We sell test equipment from a catalogue to laboratories that check phones against contactless readers.
We need a five-axis bench arm that holds the phone over the readers inside our test cabinet.

1. Volume: 100 arms a year.
2. Payload: 0.3 kg, phone included.
3. Phones are 55 to 85 mm wide, 9 mm thick and up to 130 mm long. The operator changes them by hand, without tools.
4. Hold the phone level over readers 250 to 380 mm from the arm's turning centre, with their tops 0 to 50 mm above the bench, anywhere in a 270° sector. Turn the phone to any heading. Bring it within 10 mm of a flat reader.
5. Joint speeds: base and shoulder 60°/s, elbow 90°/s, wrist pitch 120°/s, wrist roll 180°/s.
6. Return to a taught position within 2 mm.
7. The cabinet is 1000 mm high inside, and its bench has four M8 fixings on a 200 mm square. The base, without its plug, fits in 260 × 260 mm.
8. One person lifts the arm in: 12 kg at most.
9. The radio test must not be disturbed: no wires to the phone holder, and no motor within 50 mm of the phone.
10. Supply is 24 V. The controller stands outside the cabinet and connects by one lead that unplugs.
11. On a stop the arm may sink slowly, but must not fall.
12. White, with green lights along both arm links that show it is powered. Indoor, dry laboratory use.

The designer's answer:

**How long the links must be**

The phone's lower face lies 55 mm below the wrist axis and the clamp's jaws end at 60 mm. With the shoulder 320 mm above the bench, a reader flat on the bench at 380 mm is √(380² + 260²) = 460 mm from the shoulder. Two 200 mm links cannot reach it. I choose 250 and 260 mm.

The shoulder turns from −20° to +90°. At −20° the elbow is 235 mm out and 234 mm up, so the wrist reaches 235 + √(260² − 174²) = 428 mm with the phone at bench height. With the arm straight up, the highest corner of the largest phone is about 320 + 510 + 98 = 928 mm, which fits the cabinet. The arm needs that height, because it homes pointing at the ceiling.

**Where the motors' weight goes**

A 0.56 kg elbow motor at the elbow would load the shoulder with 0.56 × 9.81 × 0.25 = 1.4 Nm. Placed 154 mm behind the shoulder, it takes off 0.85 Nm instead. So the shoulder and elbow motors both sit in the upper arm's tail, and belts carry the drive forward. In the same way the pitch motor stands 110 mm behind the elbow and helps to balance the hand.

The roll motor could sit in the hand, but then wires would cross the wrist and the motor would be right above the phone. I put it on the forearm. A belt and a shaft inside the pitch sleeve drive a pair of steel mitre gears. With the wrist folded back to 100°, a 63 mm phone still stays about 60 mm from that motor and an 85 mm one about 50 mm; over the readers the wrist never folds so far.

The links lie side by side: the upper arm crosses the plane of the waist axis, the forearm runs beside it on the column's side, and the hand comes back to that plane.

**Five belt drives**

Stepper motors run open loop, which suits slow moves to taught points. I count on 0.7 of holding torque and 0.95 for each belt or gear pair.

- Waist: 20:40 and 20:96 give 9.6:1 and 0.8 × 0.7 × 9.6 × 0.95² = 4.9 Nm. It lifts no weight. A single 20:96 stage would make a full 1.8° step worth 2.5 mm at 380 mm; two stages make it 1.2 mm.
- Shoulder: the payload alone asks 0.3 × 9.81 × 0.56 = 1.6 Nm, and I estimate 5 Nm with the arm's weight. The design peak is 12 Nm. Two stages, 20:64 and 20:85, would give 9.5 Nm, so a 20:40 stage goes between them, for 27.2:1. That could give 18 Nm, or 443 N in the last belt. Its 8 teeth in mesh carry 40 N each, 320 N in all. The driver is therefore set to 1.4 A of the motor's 2 A, with which the turning motor gives the joint 12.5 Nm and the belt 308 N. That is only 4% below the limit, on a guessed 0.7. Blocked or standing, the motor can hold 0.77 Nm, which is 0.77 × 6.4 / 0.00955 = 516 N in this belt. A lower current or a wider belt must be worked out before release.
- Elbow: 20:64 and 20:60 give 9.6:1 and 6.7 Nm, against an estimated 1.6 Nm.
- Pitch: 15:35 gives 1.24 Nm, against about 0.2 Nm.
- Roll: 12:42 and the mitre pair give 0.51 Nm. An 85 mm phone sits 11 mm off the roll axis, which asks 0.3 × 9.81 × 0.011 = 0.03 Nm.

The belts have steel cords: AT3, 10 mm wide, 6 mm at the pitch; and T2.5, 6 mm wide, at the roll. Motors, two countershaft sleeves, one idler and the waist's motor deck slide in slots to tension them.

**Joints that let cables through**

Waist, shoulder and elbow turn on hollow steel shafts in pairs of thin ball bearings, with bores of 35, 25 and 20 mm. The waist pair is 33 mm apart between centres, so the shoulder's 12 Nm puts 12 / 0.033 = 364 N on each. A spacer between the inner rings is as long as the shoulder between the outer ones, so the locknut's force does not pass through the balls.

The countershafts' wheels sit on squares, and the elbow and pitch pulleys on hexagons; these are clamped endwise, without keys. A set screw on a flat holds the roll pulley. At waist, shoulder, elbow and pitch, a dowel in an arc groove stops the joint 3° beyond its range. The roll has no stop, because no wire crosses it. A magnet in each output pulley and a Hall switch give the home position.

In the roll drive, 2 mm pins hold the mitre gears on 5 mm shafts. At 0.5 Nm each pin is sheared by 500 / 5 = 100 N at two faces, or 32 MPa.

**Plates inside, thin skins outside**

Each link is one milled aluminium 6061-T6 plate that carries its shafts and motors: 8 mm in the upper arm, 12 mm in the forearm. The 12 mm is two 5 mm wrist bearings and a 2 mm spacer. The forearm plate is pocketed to a 3 mm floor. A folded sheet frame would need separate bearing blocks, and these would have to be lined up for every belt.

The skins are white ABS trays, vacuum-formed with 3° of draft and routed. For 100 sets a year that needs only simple forms, where injection moulding would need a closed mould for each tray. The gap between two half trays, 1.8 or 2.6 mm, is the light slit. Behind it lies a 1 mm green polycarbonate sheet over LED strips.

Round parts are turned, and the pulleys hobbed. Hollow shafts and pinion shafts are free-cutting steel, blackened. Flat rings, caps and windows are cut from sheet. The clamp's collar and sliding jaw are sintered PA12, because the tunnel, slot and lips would take many milling set-ups.

**Holding a phone without a tool**

An M4 thumb screw draws the sliding jaw toward a barrel nut. Foam pads grip the sides, and a 45° lip under each edge lifts the phone against the collar, so it does not hang by friction alone. The jaws end 5 mm below the phone.

**One lead in, none across the wrist**

A 37-way D socket in the base takes the controller's lead. The waist motor is wired inside the base. Four motor cables and a signal trunk, each 3 mm thick, go up the spindle, behind the column's face plate and through the shoulder shaft. The forearm's three go on through a corrugated conduit and the elbow shaft. They lie untwisted at mid range, and clamps and grommets keep the twist from the plugs. The controller holds the drivers and a relay that cuts their power and shorts the motor windings. Two relays on the base board short the shoulder and elbow windings when the lead is out. The 12 V holds them open, so the controller must switch it on before the drivers, and these must be short-proof in case it fails.

**Building and servicing it**

Waist bearing and motor deck go on the base plate first, then turntable, foot, column and cover. The upper arm is built on its plate and screwed to the column, and its cables are plugged in behind the face plate. The forearm arrives with its back open, so that the elbow shaft can be pressed home by its flange. Then come the forearm's cables, the elbow belt, the remaining skins and the clamp.

Most belts lift off with the covers removed. The waist belt needs the column and turntable off, and the shoulder belt needs the arm off its column.

**Check against the brief**

1. 100 a year: the processes need no injection mould, but it isn't shown that the makers can deliver two sets a week; they must be asked.
2. Payload 0.3 kg: met on calculated torque at full stretch; to be tested.
3. Phones: met from 55 to 85 mm wide at 9 mm thick, and up to 130 mm long, as the clamp is open at both ends. With a 46 mm tongue the jaw would meet its stop at 83.8 mm between the free pads, and an 85 mm phone would have to be pushed in against squeezed pads. The tongue and its slot are therefore 2 mm longer, for 83.8 + 2 = 85.8 mm, and the collar's tunnel is as much deeper. The lips suit the 9 mm thickness only: an 8 mm phone would need the 2 mm pads squeezed to about 0.4 mm.
4. Readers: met for place and heading, with 428 mm of reach at bench level, 300° of waist and ±180° of roll. From 250 to 380 mm the elbow bends 52 to 101°, and the wrist turns up to 31° of its 100° to keep the phone level. Jaws that ended 8.5 mm below the phone would leave only 1.5 mm for errors in height, less than the 2 mm that item 6 allows. So the lips are 4 mm long, and both jaws end 5 mm below the phone. Taught at 7.5 mm, the gap stays between 5.5 and 9.5 mm, which leaves 0.5 mm at either end for errors in teaching. It is met if the arm returns within 2 mm, which is to be tested.
5. Speeds: to be tested. The fastest motor is the shoulder's, at 10 × 27.2 = 272 rpm.
6. Return within 2 mm: to be tested. Gear backlash of 0.05 mm at 8 mm radius is 0.4° of roll. Lost steps show only at the next homing, so the controller must home the arm before each series of tests.
7. Cabinet: met, at 928 mm high and 228 mm across the base with its screw heads. The bolt square fits.
8. Mass: met, at an estimated 8.5 to 10 kg; the first arm is weighed.
9. Radio: met for wires and motors, as no wire passes the wrist and over the readers no motor comes within 50 mm of the phone: with the roll axis at 250 mm, the corners of an 85 mm phone, which sits 11 mm off that axis, and of the waist motor stay 250 − 80 − 116 = 54 mm apart. The effect of the steel parts in hand and clamp on the reading is to be tested.
10. Supply: met at the arm, with 24 V motors and one plug. The controller, which must also give 12 V for sensors, lights and the base's relays, is not part of this design.
11. Stop: to be tested. I estimate that the shorted windings drag with up to 8 Nm at the shoulder and 2.9 Nm at the elbow, so the arm sinks. There are no brakes, and the controller's relay cannot reach the motors of an unplugged arm, which would be free to fall. The two relays in the base therefore short the shoulder and elbow windings whenever the lead is out, and the arm sinks as on a stop. It must still be parked before it is unplugged. If the stop test shows that the drag is too weak, both motors need power-off brakes, which add weight in the tail; the shoulder's must slip before its last belt pulls 320 N.
12. White with green lights: met on covers and column; the clamp, the pitch motor and the sides of the other motors are black. The lights run on the 12 V, which is fused in the base, so the controller must watch its voltage and current and cut the motors' 24 V if it fails. The bearings are shielded, not sealed, which suits a dry room.

One limit rests with the controller. With the shoulder at −20° and the elbow bent 135°, the wrist would come to the column, and no hard stop prevents that. The poses in which forearm, hand or phone meets column or base have still to be worked out, and the controller must refuse them.

The clamp with an 85 mm phone, the gap over a flat reader, and the stop with the lead in and out must all be tried before any arm is released to you.

design.py (build123d, millimetres) builds the pieces and their assembly, and ends with product, the parts list, where each made piece names the folder of its shop programs. Its other words: bodies: what moves as one, the first standing still; joins: how the copies of a body hold; joints: a tree, each at 0 in the pose drawn; stops: copies that meet at the end of a range; couples: gears, screws, belts and cables; cables: drawn only; order: each copy with the way it comes from, and how far; show: about six seconds of the product at work; stands: false if it is held, hung or bolted down; mounted: what a wall, door or bench holds; prop: only held or worked on; carries: the load of its use; yearly: how many are made in a year; spec: the ratings, loads, sizes and flows of such a product; drives: what moves each axis; tools: tool points with their payload. Part 1 of 4:

FILE: design.py
"""Five-axis belt-driven bench arm with green-lit links, holding a phone in its clamp."""

import math
from collections import defaultdict, namedtuple
from functools import cache

from build123d import *


# A turned piece: from z = start, steps of (diameter, up to z[, chamfer]) outside and inside, and grooves (diameter, from z, to z).
Round = namedtuple("Round", "start outside inside grooves edge", defaults=((), (), 0.4))
Belt = namedtuple("Belt", "pitch pitch_line groove width back")  # groove: the width of a pulley's groove at its tips
Lock = namedtuple("Lock", "thread pitch outside width face washer washer_outside washer_thick tab across")  # a DIN 981 nut and its DIN 5406 washer
Stop = namedtuple("Stop", "radius angle pin length")  # a dowel that runs in an arc groove
Pinion = namedtuple("Pinion", "belt teeth bore hub hub_length flange screw")
Motor = namedtuple("Motor", "side bolts thread pilot pilot_height shaft shaft_length rotor")


def ring_of(diameter, angles):
    return [(diameter / 2 * math.cos(math.radians(a)), diameter / 2 * math.sin(math.radians(a))) for a in angles]


def square_of(side, centre=(0, 0)):
    return [(centre[0] + i * side / 2, centre[1] + j * side / 2) for i, j in ((1, 1), (-1, 1), (-1, -1), (1, -1))]


def both_sides(*points):
    return [(u, side * v) for u, v in points for side in (1, -1)]


def tip_diameter(belt, teeth):
    return round(teeth * belt.pitch / math.pi - 2 * belt.pitch_line, 2)


# ---------------------------------------------------------------- axes and pose
SHOULDER_HEIGHT, UPPER_LENGTH, FORE_LENGTH = 320, 250, 260
BASE_TURN, WAIST_ANGLE, SHOULDER_ANGLE, ELBOW_BEND = -55, -35, 21, 93.5
WRIST_BEND = 90 + SHOULDER_ANGLE - ELBOW_BEND
WAIST_RANGE, SHOULDER_RANGE, ELBOW_RANGE, PITCH_RANGE, ROLL_RANGE = (-150, 150), (-20, 90), (0, 135), (-100, 100), (-180, 180)
OVERRUN = 3  # each axis but the roll, which no wire crosses, meets a hard stop so far beyond its range
PAYLOAD = 0.3

# ---------------------------------------------------------------- standard sizes
THREAD_PITCH = {2.5: 0.45, 3: 0.5, 4: 0.7, 5: 0.8, 8: 1.25}
CLEARANCE = {2.5: 2.9, 3: 3.4, 4: 4.5, 5: 5.5, 8: 9}
CAP_HEAD = {2.5: 4.5, 3: 5.5, 4: 7, 5: 8.5}
BUTTON_HEAD = {2.5: (4.7, 1.4), 3: (5.7, 1.65), 4: (7.6, 2.2), 8: (14, 4.4)}
SUNK_HEAD = 2.24  # ISO 10642, in thread diameters
HEX = {2.5: 5, 3: 5.5, 4: 7}
BEARINGS = {"6807": (35, 47, 7, 38.8), "6805": (25, 37, 7, 28.8), "6804": (20, 32, 7, 23.8), "6802": (15, 24, 5, 17.9), "6801": (12, 21, 5, 14.9),
            "6900": (10, 22, 6, 13.8), "685": (5, 11, 5, 6.9), "MR95": (5, 9, 3, 6.5)}  # bore, outside, width, inner ring
LOCKNUTS = {"KM7": Lock(35, 1.5, 52, 8, 44, "MB7", 57, 1.25, 6, 32.5), "KM5": Lock(25, 1.5, 38, 7, 32, "MB5", 42, 1.25, 5, 23),
            "KM3": Lock(17, 1, 28, 5, 24, "MB3", 32, 1, 4, 15.5)}
NUT_SLOT, TAB_PLAY = (2, 5), 0.2
NEMA23 = Motor(57, 47.14, 4, 38.1, 1.6, 6.35, 20.6, 32)  # the kind with a tapped flange
NEMA17 = Motor(42, 31, 3, 22, 2, 5, 24, 22)
SHORT_NEMA17 = NEMA17._replace(shaft_length=16.5)  # its shaft ends inside the pinion, so that a belt passes over it
# Polyurethane belts with steel cords. Their pulleys have grooves with involute flanks, 50 degrees apart
AT3 = Belt(3, 0.205, 2.5, 10, 0.8)  # it may pull 600 N, and each tooth in mesh carries 40 N
NARROW_AT3 = AT3._replace(width=6)
T2_5 = Belt(2.5, 0.265, 1.83, 6, 0.6)  # DIN 7721
GROOVE_DEPTH, GROOVE_FLANK, TOOTH_RADIUS = 1, 25, 0.2
BELT_PLAY, CHEEK, FLANGE_PLAY = 0.5, 0.8, 0.5  # to each side of a belt; the thickness of a pulley's flange, and its play on its spigot
SLIP = 0.04  # taken off a spigot that is pushed in by hand
RING_FIT, JOURNAL_FIT = 0.015, 0.01  # a bearing's housing is N7, so much under its outer ring; its journal is k5, so much over its bore
MINI_FIT = 0.005  # the same for the 5 mm journals and the smallest housing
SEAT_RADIUS, MINI_SEAT_RADIUS = 0.2, 0.1  # the most that is left in the corner of a turned seat, inside a ring's ISO 15 chamfer of 0.3 (0.15 on the 5 mm bearings)
FLAT, DRIVE_PLAY = 0.5, 0.06  # depth of a set screw's flat, and what is taken off a square or hexagon that slides into a broached hole
ADJUST, PILOT_PLAY = 3, 0.3  # a motor or the motor deck slides in its slots, to tension its belt
LEAD_IN = 0.4
DOWEL, DOWEL_LENGTH, DOWEL_TIGHT, DOWEL_EASY = 4, 10, 3.98, 4.02  # the last two are its reamers
PIN_FIT, STOP_PLAY, STOP_DEPTH, STOP_PIN = 0.02, 0.5, 3, (5, 12)  # a pin's hole is so much under its size, and its groove so much over
TABLE_WASHER = (16, 8.4, 1.6)  # ISO 7089 M8
# Each home magnet lies at the end of its axis's range, and holds its switch on from there to the stop. The controller so always seeks the same way:
# the shoulder up, then the elbow straight, then pitch and waist, with the arm pointing at the ceiling.
# The two wrist magnets have the same pole toward the core, and each reaches the other's switch. So the roll's is found first and turned half a turn away;
# then the pitch is homed and goes back to 0, and the roll is homed last.
WAIST_HOME, SHOULDER_HOME, ELBOW_HOME, PITCH_HOME = WAIST_RANGE[0], SHOULDER_RANGE[1], ELBOW_RANGE[0], PITCH_RANGE[1]
BIG_MAGNET, SMALL_MAGNET, GLUE_GAP = (6, 6), (5, 3), 0.1

# ---------------------------------------------------------------- belt drives
PINION_TEETH, SMALL_WHEEL_TEETH, LARGE_WHEEL_TEETH = 20, 40, 64
WAIST_TEETH, SHOULDER_TEETH, ELBOW_TEETH, PITCH_TEETH, ROLL_TEETH = 96, 85, 60, 35, 42
PINIONS = {"Motor pinion": Pinion(AT3, PINION_TEETH, NEMA23.shaft, 16, 6.5, 23, 5), "Pitch pinion": Pinion(NARROW_AT3, 15, NEMA17.shaft, 13, 6, 18, 4),
           "Roll pinion": Pinion(T2_5, 12, NEMA17.shaft, 13, 6, 13, 4)}
PLATE = 8  # the motor deck and the upper arm's core, which carry the countershafts
BELT_GAP = 2  # from such a plate to the belt on either side
PINION_SHAFT = Round(-10, [(10 + JOURNAL_FIT, 9.5), (tip_diameter(AT3, PINION_TEETH), 20.5, 0)], [(0, 18.9), (9, 20.5)], edge=0.3)
PINION_FLANGE = Round(19, [(9 - SLIP, 20.5), (23, 21.3, 0.2)], [(CLEARANCE[3], 21.3, 0)], edge=0.3)
PINION_CHEEK = Round(PLATE, [(13.5, 8.7, 0), (23, 9.5, 0.2)], [(10.05, 9.5, 0)], edge=0.3)
PINION_THREAD, WHEEL_THREAD, SQUARE, SQUARE_END = 6.5, 10.5, 7, -5.5  # the square runs on into the bearing and ends short of the washer, so that the screw clamps the wheel on the rings
WHEEL_WASHER = Round(-13, [(14, -10.5)], [(CLEARANCE[4], -10.5, 0)], edge=0.3)
SLEEVE_SEAT, SLEEVE_PLAY, SLEEVE_BORE = 27, 0.03, [(22 - RING_FIT, 0), (19, 2), (22 - RING_FIT, PLATE)]
COUNTER_SLEEVE = Round(-6, [(29, 0, 0.2), (SLEEVE_SEAT - SLEEVE_PLAY, PLATE)], SLEEVE_BORE, edge=0.3)  # bonded, so that its thin wall does not pinch the bearings
TENSION_SLEEVE = COUNTER_SLEEVE._replace(outside=[(43, 0), COUNTER_SLEEVE.outside[1]])  # it slides in a slot, and so tensions the belt on its pinion
TENSION_TRAVEL, TENSION_PLAY, TENSION_BOLTS, TENSION_CBORE = 4, 0.1, both_sides((6, 17.5), (-6, 17.5)), (6.5, 3.2)
WHEEL_FACE, WHEEL_BACK, WHEEL_CUP_FLOOR, WHEEL_BOSS, WHEEL_PLAY = -12.5, -1.5, -6.5, 13.5, 1
IDLER_LIFT, IDLER_TRAVEL = 2, 6
IDLER_POST = Round(0.3, [(12 + JOURNAL_FIT, 12), (14.5, 13.2)], edge=0.3)  # it ends short of the plate, and so clamps its two bearings

# ---------------------------------------------------------------- base
BASE_SIDE, BASE_THICK, BASE_CORNER, BOLT_SQUARE = 220, 10, 8, 200
COVER_FLATS, COVER_DIAGONAL, COVER_HEIGHT, COVER_SHOULDER, COVER_EDGE = 225, 254, 80, 30, 4
COVER_WALL, COVER_HOLE, COVER_PLAY = 2, 132, 0.2  # the cover lifts over the turntable and up the column
COVER_SCREW_SPAN, COVER_SCREW_Z, COVER_SKIRT, COVER_THREAD = 82, 5, 132, 8
DRAFT = 3
SOCKET_NOTCH = (73, 31)  # for the D socket and the hood of its plug
FIVE_OF_SIX = (30, 150, 210, 270, 330)
HOUSING_SEAT, HOUSING_BOLTS = 1, ring_of(80, FIVE_OF_SIX)
CABLE_TRENCH, TRENCH_DEPTH = [(12, -6), (34, 60), (-34, 60), (-12, -6)], 7.5
WAIST_BEARINGS = (26, 59)
# The three shaft nuts lie in bores that take their sockets, which are 60, 45 and 33 across.
WAIST_HOUSING = Round(9, [(90 - SLIP, 17), (72, 41.5), (55, 66)], [(62, 26), (47 - RING_FIT, 33), (44, 59), (47 - RING_FIT, 66)])
SPINDLE = Round(15, [(35 + JOURNAL_FIT, 66, 1), (38.5, 67.5), (58 - SLIP, 69), (80, 75), (30 - SLIP, 77)], [(24, 77, 1)], [(32.6, 23, 25.4)])
# A spacer between each pair of inner rings is as long as the shoulder between the outer rings, so that a nut's force does not pass through the balls.
WAIST_SPACER = Round(33, [(38.5, 59)], [(35.1, 59)], edge=0.3)
NUT_SPACER = (38.5, 35.1, 1)  # keeps the nut off the outer ring
WAIST_PULLEY = Round(42.5, [(tip_diameter(AT3, WAIST_TEETH), 53.5, 0), (78, 69)], [(58, 69)])
WAIST_STOP, WAIST_PIN_Z, WAIST_SQUARE = Stop(31, 180, *STOP_PIN), 33, WAIST_ANGLE + BASE_TURN  # the last is the base's turn against the turret at mid range
TURNTABLE = Round(75, [(80, 78), (130, 87)], [(30, 77.2), (24, 87, 1)])
TURNTABLE_EDGE, TURNTABLE_BOLTS, TURNTABLE_CBORE = 2.5, ring_of(68, range(30, 390, 60)), (10, 5.4)
BELL_BOLTS, BELL_THREAD = ring_of(68, (0, 120, 240)), 8
WAIST_MAGNET, WAIST_SENSOR, WAIST_SENSOR_POST = ring_of(81, [WAIST_SQUARE - WAIST_HOME])[0], (49, 0), 25
DECK_TURN, DECK_POST = 225, 45
DECK_Z = BASE_THICK + DECK_POST
DECK_MOTOR, DECK_COUNTER = (84, 0), ring_of(160.3, [-58.6])[0]  # for belts of 252 and 351
DECK_POSTS = [(102, 35), (62, 35), (22, -84), (94, -38)]
DECK_OUTLINE = [(108, -24, 7), (108, 24, 7), (*DECK_POSTS[0], 7), (*DECK_POSTS[1], 7), (0, 0, -46), (*DECK_POSTS[2], 7), (*DECK_COUNTER, 20), (*DECK_POSTS[3], 9)]
BASE_BOARD, BASE_BOARD_AT, BASE_BOARD_LIFT = (100, 44, 1.6), (0, 84), 4
BASE_BOARD_HOLES = [(x, y) for x in (-45, 45) for y in (-17.5, 17.5)]
HEADER_PITCH = 14
RELAY, RELAYS_AT = (15, 7.5, 9.4), [(-25, 0), (25, 0)]  # with the lead out, they short the shoulder's and the elbow's windings
SOCKET_SPAN = 63.5  # between the jack screws of a DC-37
SOCKET_HOLES = [(side * SOCKET_SPAN / 2, BASE_BOARD[1] / 2 - 9.1) for side in (1, -1)]

# ---------------------------------------------------------------- foot and column
COLUMN_WIDTH, COLUMN_FACE, FACE_PLATE, COLUMN_THICK = 66, 36, 2, 14
COLUMN_FRONT = COLUMN_FACE + FACE_PLATE
COLUMN_EDGE, COLUMN_CORNER = 0.3, 0.5  # the chamfer of its edges and counterbores, and the radius of its two lower corners
FOOT_Z, FOOT_HEIGHT, FOOT_GAP, FOOT_UNDERCUT, FOOT_EDGE = 87, 23, 1, 2, 1.5
RING_OUTSIDE, RING_INSIDE, RING_THICK, RING_PLAY = 51, 42, 2, 0.4
FOOT_BOLTS, FOOT_CBORE, FOOT_DOWELS = both_sides((18, 9), (-18, 9)), (9.5, 8), [(0, -22), (21, 0)]
TUNNEL_WIDTH, TUNNEL_HEIGHT = 24, 18
COLUMN_BOLTS, COLUMN_CBORE, COLUMN_THREAD = [(x, z) for x in (-24, 24) for z in (6.5, 17)], (8, 4.5), 12
FACE_SCREWS, FACE_THREAD = (133, 245), 7.5
CHANNEL_WIDTH, CHANNEL_DEPTH, CHANNEL_START, CHANNEL_BOSS = 32, 11, 3, 8
CHANNEL_FLOOR = COLUMN_FRONT + CHANNEL_DEPTH
HUB_SEAT, HUB_THREAD = 1, 9
HUB_BOLTS, HUB_DOWEL = ring_of(54.5, (30, 90, 150, 210, 330)), ring_of(54.5, [0])

# ---------------------------------------------------------------- links: u along the link, v across it, w toward its lit face
WALL, SHELL_EDGE, WINDOW, FRAME, FRONT_DEPTH = 1.5, 4, 1, 2, 22
WINDOW_INSET, FRAME_INSET = 5.5, 0.2
UPPER_FRONT, UPPER_REAR, FORE_FRONT, FORE_REAR = 28, -12, -21, -57
UPPER_SEAM, FORE_SEAM = UPPER_FRONT - FRONT_DEPTH, FORE_FRONT - FRONT_DEPTH
UPPER_REAR_DEPTH, FORE_REAR_DEPTH = UPPER_SEAM - FRAME - UPPER_REAR, FORE_SEAM - FRAME - FORE_REAR
TAIL_CORNERS = [(-16, 106, -60), (84, 62, 30), (174, 54, 14)]  # centre and radius of each corner; a hollow one is negative
UPPER_OUTLINE = [(-UPPER_LENGTH, 0, 35), *[(u, -v, r) for u, v, r in TAIL_CORNERS], *TAIL_CORNERS[::-1]]
FORE_OUTLINE = [(-FORE_LENGTH, 0, 21.5), (128, 0, 38)]
OUTLINES = {"upper": UPPER_OUTLINE, "fore": FORE_OUTLINE}
UPPER_SLIT, FORE_SLIT, REAR_SEAM = 1.8, 2.6, 1
UPPER_LEAVES = [[(-281, 0), (-277, 6), (-265, 13), (-248, 15.5), (-232, 12.5), (-217, 6), (-200, 0.5)],
                [(62, 0.5), (72, 3), (80, 7), (92, 9.5), (104, 7.5), (112, 3), (121, 0.5)]]
FORE_LEAVES = [[(-163, 1), (-156, 3), (-149, 4), (-143, 3), (-137, 1)], [(-60, 1), (-56, 2.5), (-53, 3), (-50, 2.5), (-46, 1)],
               [(24, 1), (33, 4), (43, 10), (60, 12.5), (76, 10), (88, 4), (98, 1)], [(105, 1), (111, 2.5), (115, 3.5), (119, 2.5), (126, 1)],
               [(132, 1), (139, 2), (145, 2.5), (151, 2), (158, 1)]]
DROP_START, DROP_ANGLE, DROP_STEM = (30, 16), 32.5, 3.6
DROP_LEAF = [(48, 1.5), (56, 3), (63, 6.5), (72, 8), (80, 6), (84, 0)]
UPPER_SCREWS, FORE_SCREWS = [(-210, 10), (22, 48), (137, 67.5)], [(-231, 8.5), (154, 8.5)]
LEAF_SCREWS, LEAF_BOSS, SHAFT_HOLE = [(58, 0), (-53, 0)], 7, 6  # screws in the forearm's leaves, and the holes in the windows over the shafts' ends
UPPER_REAR_SCREWS, FORE_REAR_SCREWS = [(-200, 20), (30, 50), (148, 66.5)], [(-140, 0), *both_sides((-40, 18.5), (146, 19))]
CONDUIT_U, CONDUIT_OPENING, CONDUIT_ROOT, CONDUIT_OUTSIDE, CONDUIT_PITCH, CONDUIT_CENTRE = -170, 28, 18.4, 20, 4.2, 30
CONDUIT_BORE, CONDUIT_HOLE, CONDUIT_END = 16, 18.7, 23.9
TAIL_MOTORS, TAIL_MOTOR_LENGTH = both_sides((154, 32.5)), 45
TAIL_WINDOW, TAIL_WINDOW_CORNER = (123, 183.5, 62), 9
CAP_THICK, TAIL_CAP_BULGE, TAIL_CAP_CORNER, MOTOR_NOTCH = 2, 10, 2.5, 9.5
ROLL_CAP, ROLL_CAP_SHOULDER, ROLL_CAP_TIP, ROLL_CAP_CORNER, ROLL_CAP_NOSE, ROLL_CAP_U = 45, 20, 36, 5, 12, -106.5
ROLL_MOTOR_U, ROLL_MOTOR_LENGTH, ROLL_MOTOR_WINDOW = -104.2, 28, (47, 44)

# ---------------------------------------------------------------- inside the upper arm
UPPER_POST, CORE_INSET = 14, 4.5
CORE_FRONT = UPPER_FRONT - WALL - WINDOW - UPPER_POST
CORE_REAR = CORE_FRONT - PLATE
(ELBOW_COUNTER, FIRST_COUNTER), SECOND_COUNTER = both_sides((90.6, 54.7)), (90, 0)
TENSION_SLIDE = 50  # the direction of the tension sleeves' slots, which lie nearly square to the motors' belts
ELBOW_IDLER, SHOULDER_IDLER, IDLER_SLIDE = (54, 55), (58, 22.7), 70
SHOULDER_BEARINGS, ELBOW_BEARINGS = (-24, -5), (-19, 4.5)
SHOULDER_HUB = Round(-COLUMN_FRONT - HUB_SEAT, [(63 - SLIP, -9), (tip_diameter(AT3, SHOULDER_TEETH), 2, 0)], [(46, -24), (37 - RING_FIT, -17), (34, -5), (37 - RING_FIT, 2)])
SHOULDER_SHAFT = Round(-33, [(25 + JOURNAL_FIT, 2, 1), (28 - SLIP, CORE_FRONT), (44, 14.5)], [(18, 14.5, 1)], [(22.6, -26, -23.6)])
SHOULDER_SPACER = Round(-17, [(28.5, -5)], [(25.1, -5)], edge=0.3)
ELBOW_HUB = Round(-19, [(40, -0.5), (56, CORE_REAR), (38 - SLIP, CORE_FRONT)], [(32 - RING_FIT, -12), (29, 4.5), (32 - RING_FIT, CORE_FRONT)])
ELBOW_SPACER = Round(-12, [(23.5, 4.5)], [(20.1, 4.5)], edge=0.3)
ELBOW_HEX, ELBOW_FLANGE = 18, (61, 50)
ELBOW_PULLEY = Round(CORE_FRONT, [(23.8, 13), (tip_diameter(AT3, ELBOW_TEETH), 24, 0), (ELBOW_FLANGE[1], 24 + CHEEK, 0.2)], [(ELBOW_HEX, 17.5, 0), (35, 24 + CHEEK)])
SHOULDER_BOLTS, ELBOW_HUB_BOLTS = ring_of(36, range(0, 360, 60)), ring_of(47, range(45, 360, 90))
SHOULDER_PILOT, ELBOW_PILOT, SHELL_GAP = 28, 38, 2
SHOULDER_STOP, ELBOW_STOP = Stop(31, 90, *STOP_PIN), Stop(23, -90, *STOP_PIN)
SHOULDER_MAGNET, ELBOW_MAGNET = ring_of(62, [-90 - SHOULDER_HOME])[0], ring_of(46, [-ELBOW_HOME])[0]
SHOULDER_SENSOR, ELBOW_SENSOR = (-7, -31), (-211, 0)
UPPER_BOARD_AT, UPPER_BOARD_LIFT = (-125, 2), 4
CORE_WINDOWS = [(-68, -17, 52, 20, 6), (-68, 22, 52, 16, 6), (-175, 0, 34, 24, 8), (45, 0, 30, 14, 6), (-125, -24, 36, 12, 5), (-140, 26, 50, 10, 4)]  # centre, length, width, corner
MOTOR_PLUGS, PLUG = [(107, 31), (107, -76)], (14, 6, 5)  # the plug passes through the elbow shaft beside two cables
CABLE_CLIP, CLIP_U = (8, 7, 5), 83
STRIP_WIDTH, STRIP_HEIGHT, SLIT_STRIP_U, DROP_STRIP_ALONG = 8, 1.6, -85, 25
STRIP_SUNK, SLIT_POCKET, DROP_POCKET = 1.5, (-103, 0, 120, 10, 3), (DROP_STRIP_ALONG, 0, 58, 10, 3)  # the lights and their leads lie below the elbow belt

# ---------------------------------------------------------------- inside the forearm
FORE_CORE, FORE_INSET, FORE_POST, FORE_FLOOR = 12, 4, 20, 3
FORE_CORE_FRONT = FORE_FRONT - WALL - WINDOW
FORE_CORE_REAR = FORE_CORE_FRONT - FORE_CORE
ELBOW_HEX_ROOM = 0.5  # the hexagon starts so far inside the bearing and ends so far inside the pulley, so that the nut clamps the pulley and not the shaft's shoulder
ELBOW_HEX_END = ELBOW_PULLEY.inside[0][1] - ELBOW_HEX_ROOM
ELBOW_SHAFT = Round(FORE_CORE_REAR, [(44, -32.5), (23.5 - SLIP, -19), (20 + JOURNAL_FIT, ELBOW_HEX_END), (17, 23.5, 0.7)], [(12, 23.5, 0.7)], [(15.6, ELBOW_HEX_END, ELBOW_HEX_END + 1.5)])
ELBOW_BOLTS, ELBOW_DOWEL = ring_of(35, FIVE_OF_SIX), ring_of(34, [90])
ELBOW_FLANGE_SEAT, ELBOW_SEAT, ELBOW_OPENING, WRIST_OPENING = (44.4, 3), 23.5, 26, 20
ROLL_MOTOR_SUNK, PITCH_MOTOR_U, PITCH_MOTOR_LENGTH, PITCH_MOTOR_LIFT, PITCH_CBORE = 6, 110.4, 60, 18, (6.5, 4)
PITCH_MOTOR_WINDOW, PITCH_LEAD_NOTCH = (47, 44), (10, 12)
BELT_WAY = (107, 0, 38, 21, 6)  # through it the pitch belt is lifted over its pinion
PITCH_PLUG_W, ROLL_PLUG = -103, (-70, 7.5)
PITCH_BELT_W, ROLL_BELT_W, FORE_FRAME_INSET = -44, -53, 3
FORE_POCKETS = [(56, 0, 56, 48, 8), (-54, 0, 62, 28, 5), (-187, 0, 76, 24, 5), (145, 0, 32, 10, 4)]  # centre, length, width, corner
FORE_SLOTS = [(-37, 6, 20, 9, 4), *[(u, v, 12, 6, 2.5) for u, v in both_sides((30, 19), (74, 18), (-202, 8))]]
# The sensors' and lights' leads run in channels under the windows, with the core between them and the belts.
LEAD_WAY, LIGHT_WAYS, LEAD_CHANNEL = [(32, 20), (14, 25.5), (-150, 19), (-163, 8.5)], [[(78, 19), (86, 24), (128, 24), (135, 17), (135, 3)], [(-14, -24.4), (-32, -10)]], (3, 3.2)
FORE_STRIPS = [(146, 0), (-58, -8), (-199, 0)]
FORE_BOARD_AT, FORE_BOARD_LIFT, WRIST_SENSOR = (52, 0), 10, (-232.5, 0)
WRIST_SEAT, WRIST_SHOULDER = 24 - RING_FIT, 21.5
JUNCTION_BOARD, JUNCTION_HOLES, JUNCTION_PLUG_PITCH = (30, 35, 1), both_sides((0, 14)), 9
HALL_BOARD, HALL_CENTRE, HALL_CHIP = (22, 12, 1), (1, 0), -7
LINERS = {"Waist liner": SPINDLE, "Shoulder liner": SHOULDER_SHAFT, "Elbow liner": ELBOW_SHAFT}  # they keep the cables off the hollow shafts
LINER_WALL, CABLE_SLIT = 0.5, 3.5
SHOULDER_WAYS, ELBOW_WAYS = ring_of(8.6, (-36, 36, -108, 180, 108)), ring_of(4.8, (-120, 120, 0))  # the holes of the grommets in the shafts
GROMMET, GROMMET_SQUEEZE, SHOULDER_GROMMET_W, ELBOW_GROMMET_W = 5, 0.2, 2, -34
TRUNK_PLUG, TRUNK_PLUGS = (16, 24, 8), [(-7.5, 188), (7.5, 217)]  # in the column, so that the arm comes off without its harness
CABLE_CLAMP, CLAMP_WALL, CLAMP_IN_TRENCH, CLAMPS_IN_COLUMN = (31, 6, 5), 1, 22, (168, 236)
CABLE_D, CABLE_SQUEEZE = 3, 0.2  # a bundle of loose cores in a braided sleeve, and what a clamp takes off it

# ---------------------------------------------------------------- wrist and clamp
KNUCKLE_WIDTH, KNUCKLE_BACK, KNUCKLE_DROP, KNUCKLE_SCREW_Y, KNUCKLE_SCREW_ANGLES = 38, 20, 26, 4, (0, 90, 180)
SLEEVE_HEAD, GEAR_ROOM, GEAR_ROOF, CARTRIDGE_SCREW_Z = 30, 20, 4, -21
KNUCKLE_WALL = (KNUCKLE_WIDTH - SLEEVE_HEAD) / 2
WRIST_SLEEVE = Round(-45, [(12, -40), (15 + JOURNAL_FIT, FORE_CORE_FRONT), (17.5, -KNUCKLE_BACK), (SLEEVE_HEAD - SLIP, 1)],
                     [(9 - MINI_FIT, -42), (7.5, -21), (11 - RING_FIT, -16), (GEAR_ROOM, 1)], [(10.5, -41.5, -40)], 0.3)
# The hexagon runs on into the rear bearing, so that the nut clamps the pulley on the rings.
SLEEVE_NOTCH, PITCH_HEX, HEX_RUN_OUT, WRIST_NUT = (19, -11), 13, 0.5, (12, 1, 17, 4)  # the nut's thread, pitch, flats and width
WRIST_FLANGE = (35, 27)
PITCH_PULLEY = Round(-44.5 - CHEEK, [(WRIST_FLANGE[1], -44.5, 0.2), (tip_diameter(AT3, PITCH_TEETH), -37.5, 0), (30.8, -35.8, 0), (18.1, FORE_CORE_REAR, 0.3)],
                     [(24, -41), (PITCH_HEX, FORE_CORE_REAR, 0)], edge=0.3)
ROLL_PULLEY = Round(-53.5 - CHEEK, [(WRIST_FLANGE[1], -53.5, 0.2), (tip_diameter(T2_5, ROLL_TEETH), -46, 0), (6.5, -45, 0)], [(5.03, -45, 0.2)], edge=0.3)
PITCH_STOP, PITCH_PIN_OUT = Stop(14.5, 45, 2.5, 8), 1.7
PITCH_MAGNET, ROLL_MAGNET = ring_of(24, [90 - PITCH_HOME])[0], (-12, 0)
ROLL_SCREW_W, ROLL_SCREW_ANGLE = -50, 90  # the set screw goes through the middle of a tooth
INNER_SHAFT, INNER_FLAT_END = Round(ROLL_PULLEY.start, [(5 + MINI_FIT, -6)], edge=0.3), -47
CARTRIDGE = Round(-29, [(36, -KNUCKLE_DROP), (GEAR_ROOM - SLIP, -16)], [(11 - RING_FIT, -24), (9, -21), (11 - RING_FIT, -16)], [(18.4, -23.1, -18.9)], 0.3)
ROLL_SPACER = (6.8, 5.1, CARTRIDGE.inside[1][1] - CARTRIDGE.inside[0][1])  # between the inner rings, so that an anvil on the upper one backs both as the shaft is pressed in
ROLL_SHAFT = Round(-34.5, [(10 - SLIP, -33), (36, -29.5), (6.8, -29, 0), (5 + MINI_FIT, -6)], edge=0.3)
MITRE_MODULE, MITRE_TEETH, MITRE_FACE, MITRE_HUB, MITRE_BACK, MITRE_BACKLASH = 0.8, 20, 3.4, 12, 16, 0.025  # the last is off each gear's teeth
# The driven gear lies on its bearing and cannot slide to meet a hole, so the roll shaft is drilled and reamed through it at assembly.
CROSS_PIN, CROSS_PIN_Z = (2, 12), -12.5  # through a mitre gear and its shaft; the tool hangs on the lower one
TOOL_BOLTS, TOOL_Z, COLLAR_CBORE = both_sides((13, 6), (-13, 6)), -33, (6.2, 6)
COLLAR, COLLAR_HEIGHT, JAW_WIDTH, JAW_THICK, JAW_DROP = 62, 13, 30, 5, 14
TONGUE, TONGUE_LENGTH, SLIDE_GAP, JAW_RIB = (17, 7.5), 48, 0.3, 4
THUMB_SCREW, THUMB_HEAD, THUMB_Z, BARREL, BARREL_Y = (4, 50), (12, 8), -6.7, (8, 12), 17
PAD, PAD_SQUEEZE, PAD_Z = (26, 6, 2), 0.6, -16.7
LIP, LIP_TOP, LIP_EDGE = 4, -20, 1.5  # a ramp of 45 degrees under each edge of the phone
PHONE, PHONE_CORNER, PHONE_SHIFT, PHONE_WIDTHS = (128, 63, 9), 11, -2, (55, 85)
JAW_Y = PHONE[1] / 2 + PAD[2] - PAD_SQUEEZE
JAW_ROOM = 2  # the jaw opens so much further, so that the widest phone goes in between free pads
JAW_CLOSES, JAW_OPENS = PHONE[1] - PHONE_WIDTHS[0], PHONE_WIDTHS[1] - PHONE[1] + JAW_ROOM

STANDING, HANGING = (Align.CENTER, Align.CENTER, Align.MIN), (Align.CENTER, Align.CENTER, Align.MAX)
FLIP = Rot(180, 0, 0)


# ================================================================ features that many pieces share
def on(points, z):
    """Places on a face that looks up."""
    return [Pos(x, y, z) for x, y in points]


def under(points, z):
    """Places on a face that looks down."""
    return [Pos(x, y, z) * FLIP for x, y in points]


def radial(r, z, angle=0):
    """A place on a round face, looking outward."""
    return Rot(0, 0, angle) * Pos(r, 0, z) * Rot(0, 90, 0)


def drilled(places, diameter, depth):
    with Locations(*places):
        Cylinder(diameter / 2, depth, align=HANGING, mode=Mode.SUBTRACT)


def tapped(places, size, depth):
    """A blind thread, drilled three pitches deeper."""
    drilled(places, size, depth)
    drilled(places, size - THREAD_PITCH[size], depth + 3 * THREAD_PITCH[size])


def reamed(places, diameter, depth):
    """A blind dowel hole, drilled a little deeper."""
    drilled(places, diameter, depth)
    drilled(places, round(diameter - 0.2, 1), depth + 0.6)


def countersunk(places, size, depth):
    with Locations(*places):
        CounterSinkHole(CLEARANCE[size] / 2, SUNK_HEAD * size / 2, depth, counter_sink_angle=90)


def counterbored(places, size, cbore, depth):
    drilled(places, CLEARANCE[size], depth)
    drilled(places, *cbore)


def seat(places, diameter, depth):
    """A bore with a lead-in."""
    drilled(places, diameter, depth)
    with Locations(*places):
        Cone(diameter / 2, diameter / 2 + LEAD_IN, LEAD_IN, align=HANGING, mode=Mode.SUBTRACT)


def magnet_pocket(places, magnet):
    drilled(places, magnet[0] + GLUE_GAP, magnet[1])


def flat_on(diameter, z0, z1):
    """A set screw's flat, on the +x side of a shaft."""
    with Locations((diameter - FLAT, 0, z0)):
        Box(diameter, diameter, z1 - z0, align=STANDING, mode=Mode.SUBTRACT)


def polygon(flats, sides):
    with BuildSketch() as sketch:
        RegularPolygon(flats / 2, sides, major_radius=False, rotation=90 - 180 / sides)
    return sketch.sketch


def profiled(section, diameter, z0, z1):
    """Takes a round down to a square, a hexagon or a pulley's teeth."""
    cut(ring_sketch(diameter + 2) - section, z0, z1)


def tab_slot(lock, end, far):
    """The floor of the slot for a lock washer's tab, on the +x side of a shaft; it runs out at the shaft's end."""
    return Plane.YZ.offset(lock.across - lock.thread / 2 - TAB_PLAY) * slots([(0, end)], lock.tab + TAB_PLAY, 2 * abs(end - far), 90)


def stop_place(stop):
    return ring_of(2 * stop.radius, [stop.angle])


def stop_groove(stop, limits, zero=0):
    """The way that a stop pin goes in the piece that turns against it; at the axis's zero it lies so many degrees on from its own angle."""
    sweep = limits[1] - limits[0] + 2 * OVERRUN - math.degrees(STOP_PLAY / stop.radius)
    with BuildSketch() as sketch:
        SlotArc(Edge.make_circle(stop.radius, start_angle=0, end_angle=sweep), stop.pin + STOP_PLAY)
    return Rot(0, 0, stop.angle + zero - sum(limits) / 2 - sweep / 2) * sketch.sketch


def involute(base, r):
    return math.tan(angle := math.acos(min(base / r, 1))) - angle


@cache
def toothed(belt, teeth):
    """A pulley's section, with a groove on +x."""
    tip, base = tip_diameter(belt, teeth) / 2, teeth * belt.pitch / 2 / math.pi * math.cos(math.radians(GROOVE_FLANK))
    root, mouth = tip - GROOVE_DEPTH, math.degrees(math.asin(belt.groove / 2 / tip))
    floor = mouth - math.degrees(involute(base, tip) - involute(base, root))
    land = (tip * math.cos(math.radians(180 / teeth - mouth)), 180 / teeth)
    half = [ring_of(2 * r, [angle])[0] for r, angle in ((root, floor), (tip, mouth), land)]
    with BuildLine() as groove:
        FilletPolyline(*[(x, -y) for x, y in half[::-1]], *half, radius=TOOTH_RADIUS)
    return Face(Wire([Rot(0, 0, 360 * k / teeth) * edge for k in range(teeth) for edge in groove.edges()]))


def belt_grooves(belt, teeth, z0, z1):
    profiled(toothed(belt, teeth), tip_diameter(belt, teeth), z0, z1)


def stepped(start, steps, edge, side):
    """The (radius, z) corners of an outside (side 1) or a bore (side -1), with a chamfer on each edge that stands out."""
    points, z0 = [], start
    for k, (diameter, z1, *own) in enumerate(steps):
        r, cuts = diameter / 2, []
        for neighbour in (k - 1, k + 1):
            rise = side * (r - steps[neighbour][0] / 2) if 0 <= neighbour < len(steps) else math.inf
            wanted = own[0] if own and (rise == math.inf or own[0] < edge) else edge
            cuts.append(min(wanted, rise / 2) if rise > 0 and r else 0)
        points += [(r - side * cuts[0], z0), (r, z0 + cuts[0]), (r, z1 - cuts[1]), (r - side * cuts[1], z1)]
        z0 = z1
    return list(dict.fromkeys(points))


def end_of(shape):
    return shape.outside[-1][1]


def half_section(shape):
    bore = stepped(shape.start, shape.inside or [(0, end_of(shape))], shape.edge, -1)
    with BuildSketch() as section:
        with BuildLine():
            Polyline(*stepped(shape.start, shape.outside, shape.edge, 1), *bore[::-1], close=True)
        make_face()
        for diameter, z0, z1 in shape.grooves:
            with Locations((diameter / 2, z0)):
                Rectangle(diameter, z1 - z0, align=Align.MIN, mode=Mode.SUBTRACT)
    return Plane.XZ * section.sketch


def wrap(circles, inset=0):
    """The face inside a band drawn anticlockwise round circles (x, y, radius); a negative radius is passed on its other side."""
    rings, runs, edges = [(Vector(x, y), r - inset) for x, y, r in circles], [], []
    for (a, ra), (b, rb) in zip(rings, rings[1:] + rings[:1]):
        turn = math.atan2((b - a).Y, (b - a).X) - math.acos((ra - rb) / (b - a).length)
        out = Vector(math.cos(turn), math.sin(turn))
        runs.append((a + out * ra, b + out * rb))
    for (p, q), (following, _) in zip(runs, runs[1:] + runs[:1]):
        edges += [Edge.make_line(p, q), Edge.make_tangent_arc(q, (q - p).normalized(), following)]
    return Face(Wire(edges))


def rounded_boxes(boxes):
    with BuildSketch() as sketch:
        for u, v, length, width, corner in boxes:
            with Locations((u, v)):
                RectangleRounded(length, width, corner)
    return sketch.sketch


def slots(points, width, travel=ADJUST, angle=0):
    with BuildSketch() as sketch:
        with Locations(*points):
            SlotCenterToCenter(travel, width, rotation=angle)
    return sketch.sketch


def motor_slots(motor, centre, angle=0):
    return slots([centre], motor.pilot + PILOT_PLAY, angle=angle) + slots(square_of(motor.bolts, centre), CLEARANCE[motor.thread], angle=angle)


def cut(sketch, z0, z1):
    extrude(Pos(0, 0, z0) * sketch, amount=z1 - z0, dir=(0, 0, 1), mode=Mode.SUBTRACT)


def shifted(points, by):
    return [(x + by[0], y + by[1]) for x, y in points]


def turned_by(points, angle):
    return [tuple(Vector(x, y).rotate(Axis.Z, angle))[:2] for x, y in points]


def ring_sketch(outside, inside=0):
    with BuildSketch() as sketch:
        Circle(outside / 2)
        if inside:
            Circle(inside / 2, mode=Mode.SUBTRACT)
    return sketch.sketch


def turned_piece(shape):
    with BuildPart() as piece:
        revolve(half_section(shape), Axis.Z)
    return piece.part


def flat_piece(sketch, thickness):
    with BuildPart() as piece:
        extrude(sketch, amount=thickness, dir=(0, 0, 1))
    return piece.part


# ================================================================ base
DECK_SLIDE = math.degrees(math.atan2(DECK_MOTOR[1] - DECK_COUNTER[1], DECK_MOTOR[0] - DECK_COUNTER[0]))
DECK_PULL = math.degrees(math.atan2(DECK_COUNTER[1], DECK_COUNTER[0]))


def rim_places(reach):
    return [Rot(0, 0, turn) * Pos(0, side * COVER_SCREW_SPAN / 2, 0) * radial(reach, COVER_SCREW_Z) for turn in range(0, 360, 90) for side in (1, -1)]


def base_outline():
    with BuildSketch() as sketch:
        Rectangle(BASE_SIDE, BASE_SIDE)
        chamfer(sketch.vertices(), BASE_CORNER)
    return sketch.sketch


def trench():
    with BuildSketch() as sketch:
        Polygon(*CABLE_TRENCH, align=None)
        fillet(sketch.vertices(), 6)
    return sketch.sketch


def make_base_plate():
    with BuildPart() as plate:
        extrude(base_outline(), amount=BASE_THICK)
        seat(on([(0, 0)], BASE_THICK), WAIST_HOUSING.outside[0][0] + SLIP, HOUSING_SEAT)
        cut(trench(), BASE_THICK - TRENCH_DEPTH, BASE_THICK)
        drilled(on(square_of(BOLT_SQUARE), BASE_THICK), CLEARANCE[8], BASE_THICK)
        countersunk(under(HOUSING_BOLTS, 0), 5, BASE_THICK)
        drilled(on(turned_by(DECK_POSTS, DECK_TURN), BASE_THICK), 4, BASE_THICK)
        drilled(on(shifted(BASE_BOARD_HOLES, BASE_BOARD_AT), BASE_THICK), 3, BASE_THICK)
        drilled(on([WAIST_SENSOR], BASE_THICK), 2.5, BASE_THICK)
        tapped(rim_places(BASE_SIDE / 2), 3, COVER_THREAD)
    return plate.part


def cover_body(inset=0):
    """Four drafted flats, and four diagonal sides that roll over into the top."""
    with BuildPart() as body:
        with BuildSketch():
            Rectangle(COVER_FLATS - 2 * inset, COVER_FLATS - 2 * inset)
        extrude(amount=COVER_HEIGHT + 10, taper=DRAFT)
        for turn in (45, -45):
            with BuildSketch(Plane.XZ.rotated((0, 0, turn))) as side:
                Trapezoid(COVER_DIAGONAL - 2 * inset, COVER_HEIGHT - inset, 90 - DRAFT, align=(Align.CENTER, Align.MIN))
                fillet(side.vertices().group_by(Axis.Y)[-1], COVER_SHOULDER - inset)
            extrude(amount=COVER_FLATS, both=True, mode=Mode.INTERSECT)
        flats = [f for f in body.faces().filter_by(GeomType.PLANE) if max(abs(f.normal_at().X), abs(f.normal_at().Y)) > 0.99]
        fillet([e for f in flats for e in f.edges() if e.center().Z > 1], COVER_EDGE - inset)
    return body.part


def corner_notches():
    """Where the base plate's corners come through the cover."""
    with BuildSketch() as sketch:
        with Locations(*square_of(COVER_SKIRT + BASE_SIDE / 4)):
            Rectangle(BASE_SIDE / 4, BASE_SIDE / 4)
    return sketch.sketch


def cover_register():
    return rounded_boxes([(0, 0, BASE_SIDE + COVER_PLAY, BASE_SIDE + COVER_PLAY, BASE_CORNER)])


def make_base_cover():
    with BuildPart() as cover:
        add(cover_body())
        add(cover_body(COVER_WALL), mode=Mode.SUBTRACT)
        drilled(on([(0, 0)], COVER_HEIGHT), COVER_HOLE, 2 * COVER_WALL)
        cut(corner_notches() + cover_register(), 0, BASE_THICK)
        with Locations((0, BASE_SIDE / 2, 0)):
            Box(SOCKET_NOTCH[0], 10, SOCKET_NOTCH[1], align=STANDING, mode=Mode.SUBTRACT)
        drilled(rim_places(COVER_FLATS / 2), CLEARANCE[3], 2 * COVER_WALL)
    return cover.part


def make_waist_housing():
    with BuildPart() as housing:
        revolve(half_section(WAIST_HOUSING), Axis.Z)
        drilled(under(HOUSING_BOLTS, WAIST_HOUSING.start), 5, WAIST_HOUSING.outside[0][1] - WAIST_HOUSING.start)
        reamed(on(stop_place(WAIST_STOP), WAIST_HOUSING.outside[1][1]), WAIST_STOP.pin - PIN_FIT, WAIST_HOUSING.outside[1][1] - WAIST_PIN_Z)
    return housing.part


def make_waist_spacer():
    return turned_piece(WAIST_SPACER)


def spindle_slot():
    return tab_slot(LOCKNUTS["KM7"], SPINDLE.start, WAIST_BEARINGS[0] - NUT_SPACER[2])


def make_spindle():
    with BuildPart() as spindle:
        revolve(half_section(SPINDLE), Axis.Z)
        flange = TURNTABLE.start - end_of(WAIST_PULLEY)
        drilled(on(TURNTABLE_BOLTS, TURNTABLE.start), 5, flange)
        countersunk(on(BELL_BOLTS, TURNTABLE.start), 4, flange)
        extrude(spindle_slot(), amount=LOCKNUTS["KM7"].tab, mode=Mode.SUBTRACT)
    return spindle.part


def waist_groove():
    return stop_groove(WAIST_STOP, WAIST_RANGE, WAIST_SQUARE)


def make_waist_pulley():
    with BuildPart() as pulley:
        revolve(half_section(WAIST_PULLEY), Axis.Z)
        belt_grooves(AT3, WAIST_TEETH, WAIST_PULLEY.start, WAIST_PULLEY.outside[0][1])
        tapped(on(BELL_BOLTS, end_of(WAIST_PULLEY)), 4, BELL_THREAD)
        magnet_pocket(under([WAIST_MAGNET], WAIST_PULLEY.start), BIG_MAGNET)
        cut(waist_groove(), WAIST_PULLEY.start, WAIST_PULLEY.start + STOP_DEPTH)
    return pulley.part


def make_motor_deck():
    with BuildPart() as deck:
        extrude(wrap(DECK_OUTLINE), amount=PLATE)
        cut(motor_slots(NEMA23, DECK_MOTOR, DECK_SLIDE), 0, PLATE)
        seat(on([DECK_COUNTER], PLATE), SLEEVE_SEAT, PLATE)
        cut(slots(DECK_POSTS, CLEARANCE[4], angle=DECK_PULL), 0, PLATE)
    return deck.part


# ================================================================ countershafts
def make_counter_sleeve():
    return turned_piece(COUNTER_SLEEVE)


def make_tension_sleeve():
    with BuildPart() as sleeve:
        revolve(half_section(TENSION_SLEEVE), Axis.Z)
        drilled(on(TENSION_BOLTS, 0), 3, -TENSION_SLEEVE.start)
    return sleeve.part


def make_pinion_shaft():
    journal, shoulder = PINION_SHAFT.outside[0]
    with BuildPart() as shaft:
        revolve(half_section(PINION_SHAFT), Axis.Z)
        belt_grooves(AT3, PINION_TEETH, shoulder, end_of(PINION_SHAFT))
        tapped(on([(0, 0)], PINION_SHAFT.inside[0][1]), 3, PINION_THREAD)
        profiled(polygon(SQUARE - DRIVE_PLAY, 4), journal, PINION_SHAFT.start, SQUARE_END)
        tapped(under([(0, 0)], PINION_SHAFT.start), 4, WHEEL_THREAD)
    return shaft.part


def make_pinion_flange():
    with BuildPart() as flange:
        revolve(half_section(PINION_FLANGE), Axis.Z)
        countersunk(on([(0, 0)], end_of(PINION_FLANGE)), 3, end_of(PINION_FLANGE) - PINION_FLANGE.start)
    return flange.part


def make_pinion_cheek():
    with BuildPart() as cheek:
        revolve(half_section(PINION_CHEEK), Axis.Z)
        seat(on([(0, 0)], end_of(PINION_CHEEK)), PINION_CHEEK.inside[0][0], CHEEK)
    return cheek.part


def make_wheel_washer():
    with BuildPart() as washer:
        revolve(half_section(WHEEL_WASHER), Axis.Z)
        countersunk(under([(0, 0)], WHEEL_WASHER.start), 4, end_of(WHEEL_WASHER) - WHEEL_WASHER.start)
    return washer.part


def wheel_blank(teeth, sleeve):
    bore = [(WHEEL_WASHER.outside[0][0] + WHEEL_PLAY, end_of(WHEEL_WASHER)), (SQUARE, sleeve.start, 0), (sleeve.outside[0][0] + WHEEL_PLAY, WHEEL_BACK)]
    return Round(WHEEL_FACE, [(tip_diameter(AT3, teeth), WHEEL_BACK, 0)], bore, edge=0.3)


def wheel(teeth, sleeve):
    """Cupped over its sleeve, so that the belt pulls over the bearing; a boss in the cup bears on the inner ring."""
    blank = wheel_blank(teeth, sleeve)
    with BuildPart() as piece:
        revolve(half_section(blank), Axis.Z)
        cut(ring_sketch(blank.inside[-1][0], WHEEL_BOSS), WHEEL_CUP_FLOOR, sleeve.start)
        belt_grooves(AT3, teeth, WHEEL_FACE, WHEEL_BACK)
        cut(polygon(SQUARE, 4), WHEEL_FACE, sleeve.start)
    return piece.part


def make_small_wheel():
    return wheel(SMALL_WHEEL_TEETH, COUNTER_SLEEVE)


def make_large_wheel():
    return wheel(LARGE_WHEEL_TEETH, TENSION_SLEEVE)


def make_idler_post():
    with BuildPart() as post:
        revolve(half_section(IDLER_POST), Axis.Z)
        drilled(on([(0, 0)], end_of(IDLER_POST)), 4, end_of(IDLER_POST) - IDLER_POST.start)
    return post.part


# ================================================================ turntable, foot and column
def make_turntable():
    top = end_of(TURNTABLE)
    with BuildPart() as table:
        revolve(half_section(TURNTABLE._replace(outside=[TURNTABLE.outside[0], (*TURNTABLE.outside[1], 0)])), Axis.Z)
        fillet(table.edges().group_by(Axis.Z)[-1].sort_by(SortBy.LENGTH)[-1], TURNTABLE_EDGE)
        counterbored(on(TURNTABLE_BOLTS, top), 5, TURNTABLE_CBORE, top - TURNTABLE.start)
        drilled(on(FOOT_BOLTS, top), 5, top - TURNTABLE.start)
        reamed(on(FOOT_DOWELS, top), DOWEL_TIGHT, DOWEL_LENGTH / 2)
    return table.part


def d_shape(width, back):
    """Round toward -y, square at y = back."""
    with BuildSketch() as sketch:
        Circle(width / 2)
        Rectangle(width, back, align=(Align.CENTER, Align.MIN))
    return sketch.sketch


FOOT_BACK = [Pos(x, COLUMN_FRONT, z) * Rot(-90, 0, 0) for x, z in COLUMN_BOLTS]

def make_foot():
    with BuildPart() as foot:
        extrude(Pos(0, 0, FOOT_GAP) * d_shape(COLUMN_WIDTH, COLUMN_FRONT), amount=FOOT_HEIGHT - FOOT_GAP)
        fillet([e for e in foot.edges().group_by(Axis.Z)[-1] if e.center().Y < COLUMN_FACE], FOOT_EDGE)
        extrude(d_shape(COLUMN_WIDTH - 2 * FOOT_UNDERCUT, COLUMN_FRONT), amount=FOOT_GAP)
        cut(d_shape(TUNNEL_WIDTH, COLUMN_FRONT), 0, TUNNEL_HEIGHT)
        drilled(on([(0, 0)], FOOT_HEIGHT), RING_OUTSIDE, RING_THICK)
        counterbored(on(FOOT_BOLTS, FOOT_HEIGHT), 5, FOOT_CBORE, FOOT_HEIGHT)
        reamed(under(FOOT_DOWELS, 0), DOWEL_EASY, DOWEL_LENGTH / 2 + 1)
        tapped(FOOT_BACK, 4, COLUMN_THREAD)
    return foot.part


def foot_ring_sketch():
    return ring_sketch(RING_OUTSIDE - RING_PLAY, RING_INSIDE)


def foot_cap_sketch():
    return ring_sketch(RING_INSIDE - RING_PLAY)


def make_foot_ring():
    return flat_piece(foot_ring_sketch(), RING_THICK)


def make_foot_cap():
    return flat_piece(foot_cap_sketch(), RING_THICK)


COLUMN_DROP = SHOULDER_HEIGHT - FOOT_Z
COLUMN_FOOT_HOLES = [(x, z - COLUMN_DROP) for x, z in COLUMN_BOLTS]
FACE_HOLES = [(0, z - SHOULDER_HEIGHT) for z in FACE_SCREWS]


def column_outline():
    with BuildSketch() as sketch:
        add(Rot(0, 0, 180) * d_shape(COLUMN_WIDTH, COLUMN_DROP))
        fillet(sketch.vertices().group_by(Axis.Y)[0], COLUMN_CORNER)
    return sketch.sketch


def channel():
    with BuildSketch() as sketch:
        add(Rot(0, 0, 180) * d_shape(CHANNEL_WIDTH, COLUMN_DROP - CHANNEL_START))
        fillet(sketch.vertices().group_by(Axis.Y)[0], 5)
        with Locations(*FACE_HOLES):
            Circle(CHANNEL_BOSS / 2, mode=Mode.SUBTRACT)
    return sketch.sketch


def make_column():
    """About the shoulder axis; z = 0 is its back."""
    with BuildPart() as column:
        extrude(column_outline(), amount=COLUMN_THICK)
        chamfer(column.edges().filter_by(Plane.XY), COLUMN_EDGE)
        seat(on([(0, 0)], COLUMN_THICK), SHOULDER_HUB.outside[0][0] + SLIP, HUB_SEAT)
        cut(channel(), COLUMN_THICK - CHANNEL_DEPTH, COLUMN_THICK)
        counterbored(under(HUB_BOLTS + COLUMN_FOOT_HOLES, 0), 4, COLUMN_CBORE, COLUMN_THICK)
        chamfer([wire.edge() for wire in column.faces().sort_by(Axis.Z)[0].inner_wires()], COLUMN_EDGE)
        reamed(on(HUB_DOWEL, COLUMN_THICK - HUB_SEAT), DOWEL_EASY, DOWEL_LENGTH / 2 + 1)
        tapped(on(FACE_HOLES, COLUMN_THICK), 4, FACE_THREAD)
    return column.part


def face_plate_sketch():
    """It ends under the shoulder hub, and so slides out sideways while the arm hangs on the column."""
    top = SHOULDER_HUB.outside[0][0] / 2 + 0.5
    with BuildSketch() as sketch:
        with Locations((0, -top)):
            Rectangle(COLUMN_WIDTH, COLUMN_DROP - FOOT_HEIGHT - top - 0.3, align=(Align.CENTER, Align.MAX))
        with Locations(*FACE_HOLES):
            Circle(CLEARANCE[4] / 2, mode=Mode.SUBTRACT)
    return sketch.sketch


def make_face_plate():
    return flat_piece(face_plate_sketch(), FACE_PLATE)


# ================================================================ shoulder and elbow
def shoulder_groove():
    return stop_groove(SHOULDER_STOP, SHOULDER_RANGE)


def make_shoulder_hub():
    with BuildPart() as hub:
        revolve(half_section(SHOULDER_HUB), Axis.Z)
        belt_grooves(AT3, SHOULDER_TEETH, SHOULDER_HUB.outside[0][1], end_of(SHOULDER_HUB))
        tapped(under(HUB_BOLTS, SHOULDER_HUB.start), 4, HUB_THREAD)
        reamed(under(HUB_DOWEL, SHOULDER_HUB.start), DOWEL_TIGHT, DOWEL_LENGTH / 2)
        magnet_pocket(on([SHOULDER_MAGNET], end_of(SHOULDER_HUB)), BIG_MAGNET)
        cut(shoulder_groove(), end_of(SHOULDER_HUB) - STOP_DEPTH, end_of(SHOULDER_HUB))
    return hub.part


def make_shoulder_spacer():
    return turned_piece(SHOULDER_SPACER)


def shoulder_slot():
    return tab_slot(LOCKNUTS["KM5"], SHOULDER_SHAFT.start, SHOULDER_BEARINGS[0])


def make_shoulder_shaft():
    with BuildPart() as shaft:
        revolve(half_section(SHOULDER_SHAFT), Axis.Z)
        countersunk(on(SHOULDER_BOLTS, end_of(SHOULDER_SHAFT)), 3, end_of(SHOULDER_SHAFT) - CORE_FRONT)
        extrude(shoulder_slot(), amount=LOCKNUTS["KM5"].tab, mode=Mode.SUBTRACT)
    return shaft.part


def make_elbow_hub():
    with BuildPart() as hub:
        revolve(half_section(ELBOW_HUB), Axis.Z)
        drilled(on(ELBOW_HUB_BOLTS, CORE_REAR), CLEARANCE[3], CORE_REAR - ELBOW_HUB.outside[0][1])
    return hub.part


def make_elbow_spacer():
    return turned_piece(ELBOW_SPACER)


def elbow_slot():
    return tab_slot(LOCKNUTS["KM3"], end_of(ELBOW_SHAFT), ELBOW_PULLEY.inside[0][1])


def make_elbow_shaft():
    journal, journal_end = ELBOW_SHAFT.outside[2]
    with BuildPart() as shaft:
        revolve(half_section(ELBOW_SHAFT), Axis.Z)
        countersunk(under(ELBOW_BOLTS, FORE_CORE_REAR), 3, ELBOW_FLANGE_SEAT[1])
        drilled(under(ELBOW_DOWEL, FORE_CORE_REAR), DOWEL_EASY, ELBOW_FLANGE_SEAT[1])
        profiled(polygon(ELBOW_HEX - DRIVE_PLAY, 6), journal, CORE_FRONT - ELBOW_HEX_ROOM, journal_end)
        extrude(elbow_slot(), amount=LOCKNUTS["KM3"].tab, mode=Mode.SUBTRACT)
    return shaft.part


def elbow_groove():
    return stop_groove(ELBOW_STOP, ELBOW_RANGE)


def make_elbow_pulley():
    face, teeth_end = ELBOW_PULLEY.outside[0][1], ELBOW_PULLEY.outside[1][1]
    with BuildPart() as pulley:
        revolve(half_section(ELBOW_PULLEY), Axis.Z)
        belt_grooves(AT3, ELBOW_TEETH, face, teeth_end)
        cut(polygon(ELBOW_HEX, 6), CORE_FRONT, ELBOW_PULLEY.inside[0][1])
        magnet_pocket(under([ELBOW_MAGNET], face), BIG_MAGNET)
        cut(elbow_groove(), face, face + STOP_DEPTH)
    return pulley.part


def flange_sketch(outside, spigot):
    return ring_sketch(outside, spigot + FLANGE_PLAY)


def make_elbow_flange():
    return flat_piece(flange_sketch(*ELBOW_FLANGE), CHEEK)


# ================================================================ link cores
ELBOW_AXIS, WRIST_AXIS = (-UPPER_LENGTH, 0), (-FORE_LENGTH, 0)
UPPER_M3 = [*SHOULDER_BOLTS, *shifted(ELBOW_HUB_BOLTS, ELBOW_AXIS), *both_sides(*UPPER_SCREWS, *UPPER_REAR_SCREWS)]
UPPER_M25 = [SHOULDER_SENSOR, ELBOW_SENSOR, *shifted(JUNCTION_HOLES, UPPER_BOARD_AT)]
FORE_M3 = [*ELBOW_BOLTS, *both_sides(*FORE_SCREWS), *FORE_REAR_SCREWS, *LEAF_SCREWS]
FORE_M25 = [WRIST_SENSOR, *shifted(JUNCTION_HOLES, FORE_BOARD_AT)]
UPPER_STOPS = [*stop_place(SHOULDER_STOP), *shifted(stop_place(ELBOW_STOP), ELBOW_AXIS)]
CHANNEL_WAYS = [LEAD_WAY, [(u, -v) for u, v in LEAD_WAY], *LIGHT_WAYS]
PITCH_PIN = shifted(stop_place(PITCH_STOP), WRIST_AXIS)
PITCH_MOTOR, ROLL_MOTOR = (PITCH_MOTOR_U, 0), (ROLL_MOTOR_U, 0)
ELBOW_TENSION, FIRST_TENSION = Pos(*ELBOW_COUNTER) * Rot(0, 0, TENSION_SLIDE), Pos(*FIRST_COUNTER) * Rot(0, 0, -TENSION_SLIDE)
DROPS = [Pos(DROP_START[0], side * DROP_START[1]) * Rot(0, 0, side * DROP_ANGLE) for side in (1, -1)]


def tension_slots(points, width):
    return Sketch() + [place * slots(points, width, TENSION_TRAVEL) for place in (ELBOW_TENSION, FIRST_TENSION)]


def idler_slot():
    return slots([SHOULDER_IDLER], CLEARANCE[4], IDLER_TRAVEL, IDLER_SLIDE)


def light_pockets():
    return rounded_boxes([SLIT_POCKET]) + [place * rounded_boxes([DROP_POCKET]) for place in DROPS]


def upper_core_openings():
    return rounded_boxes(CORE_WINDOWS) + idler_slot() + [motor_slots(NEMA23, centre) for centre in TAIL_MOTORS]
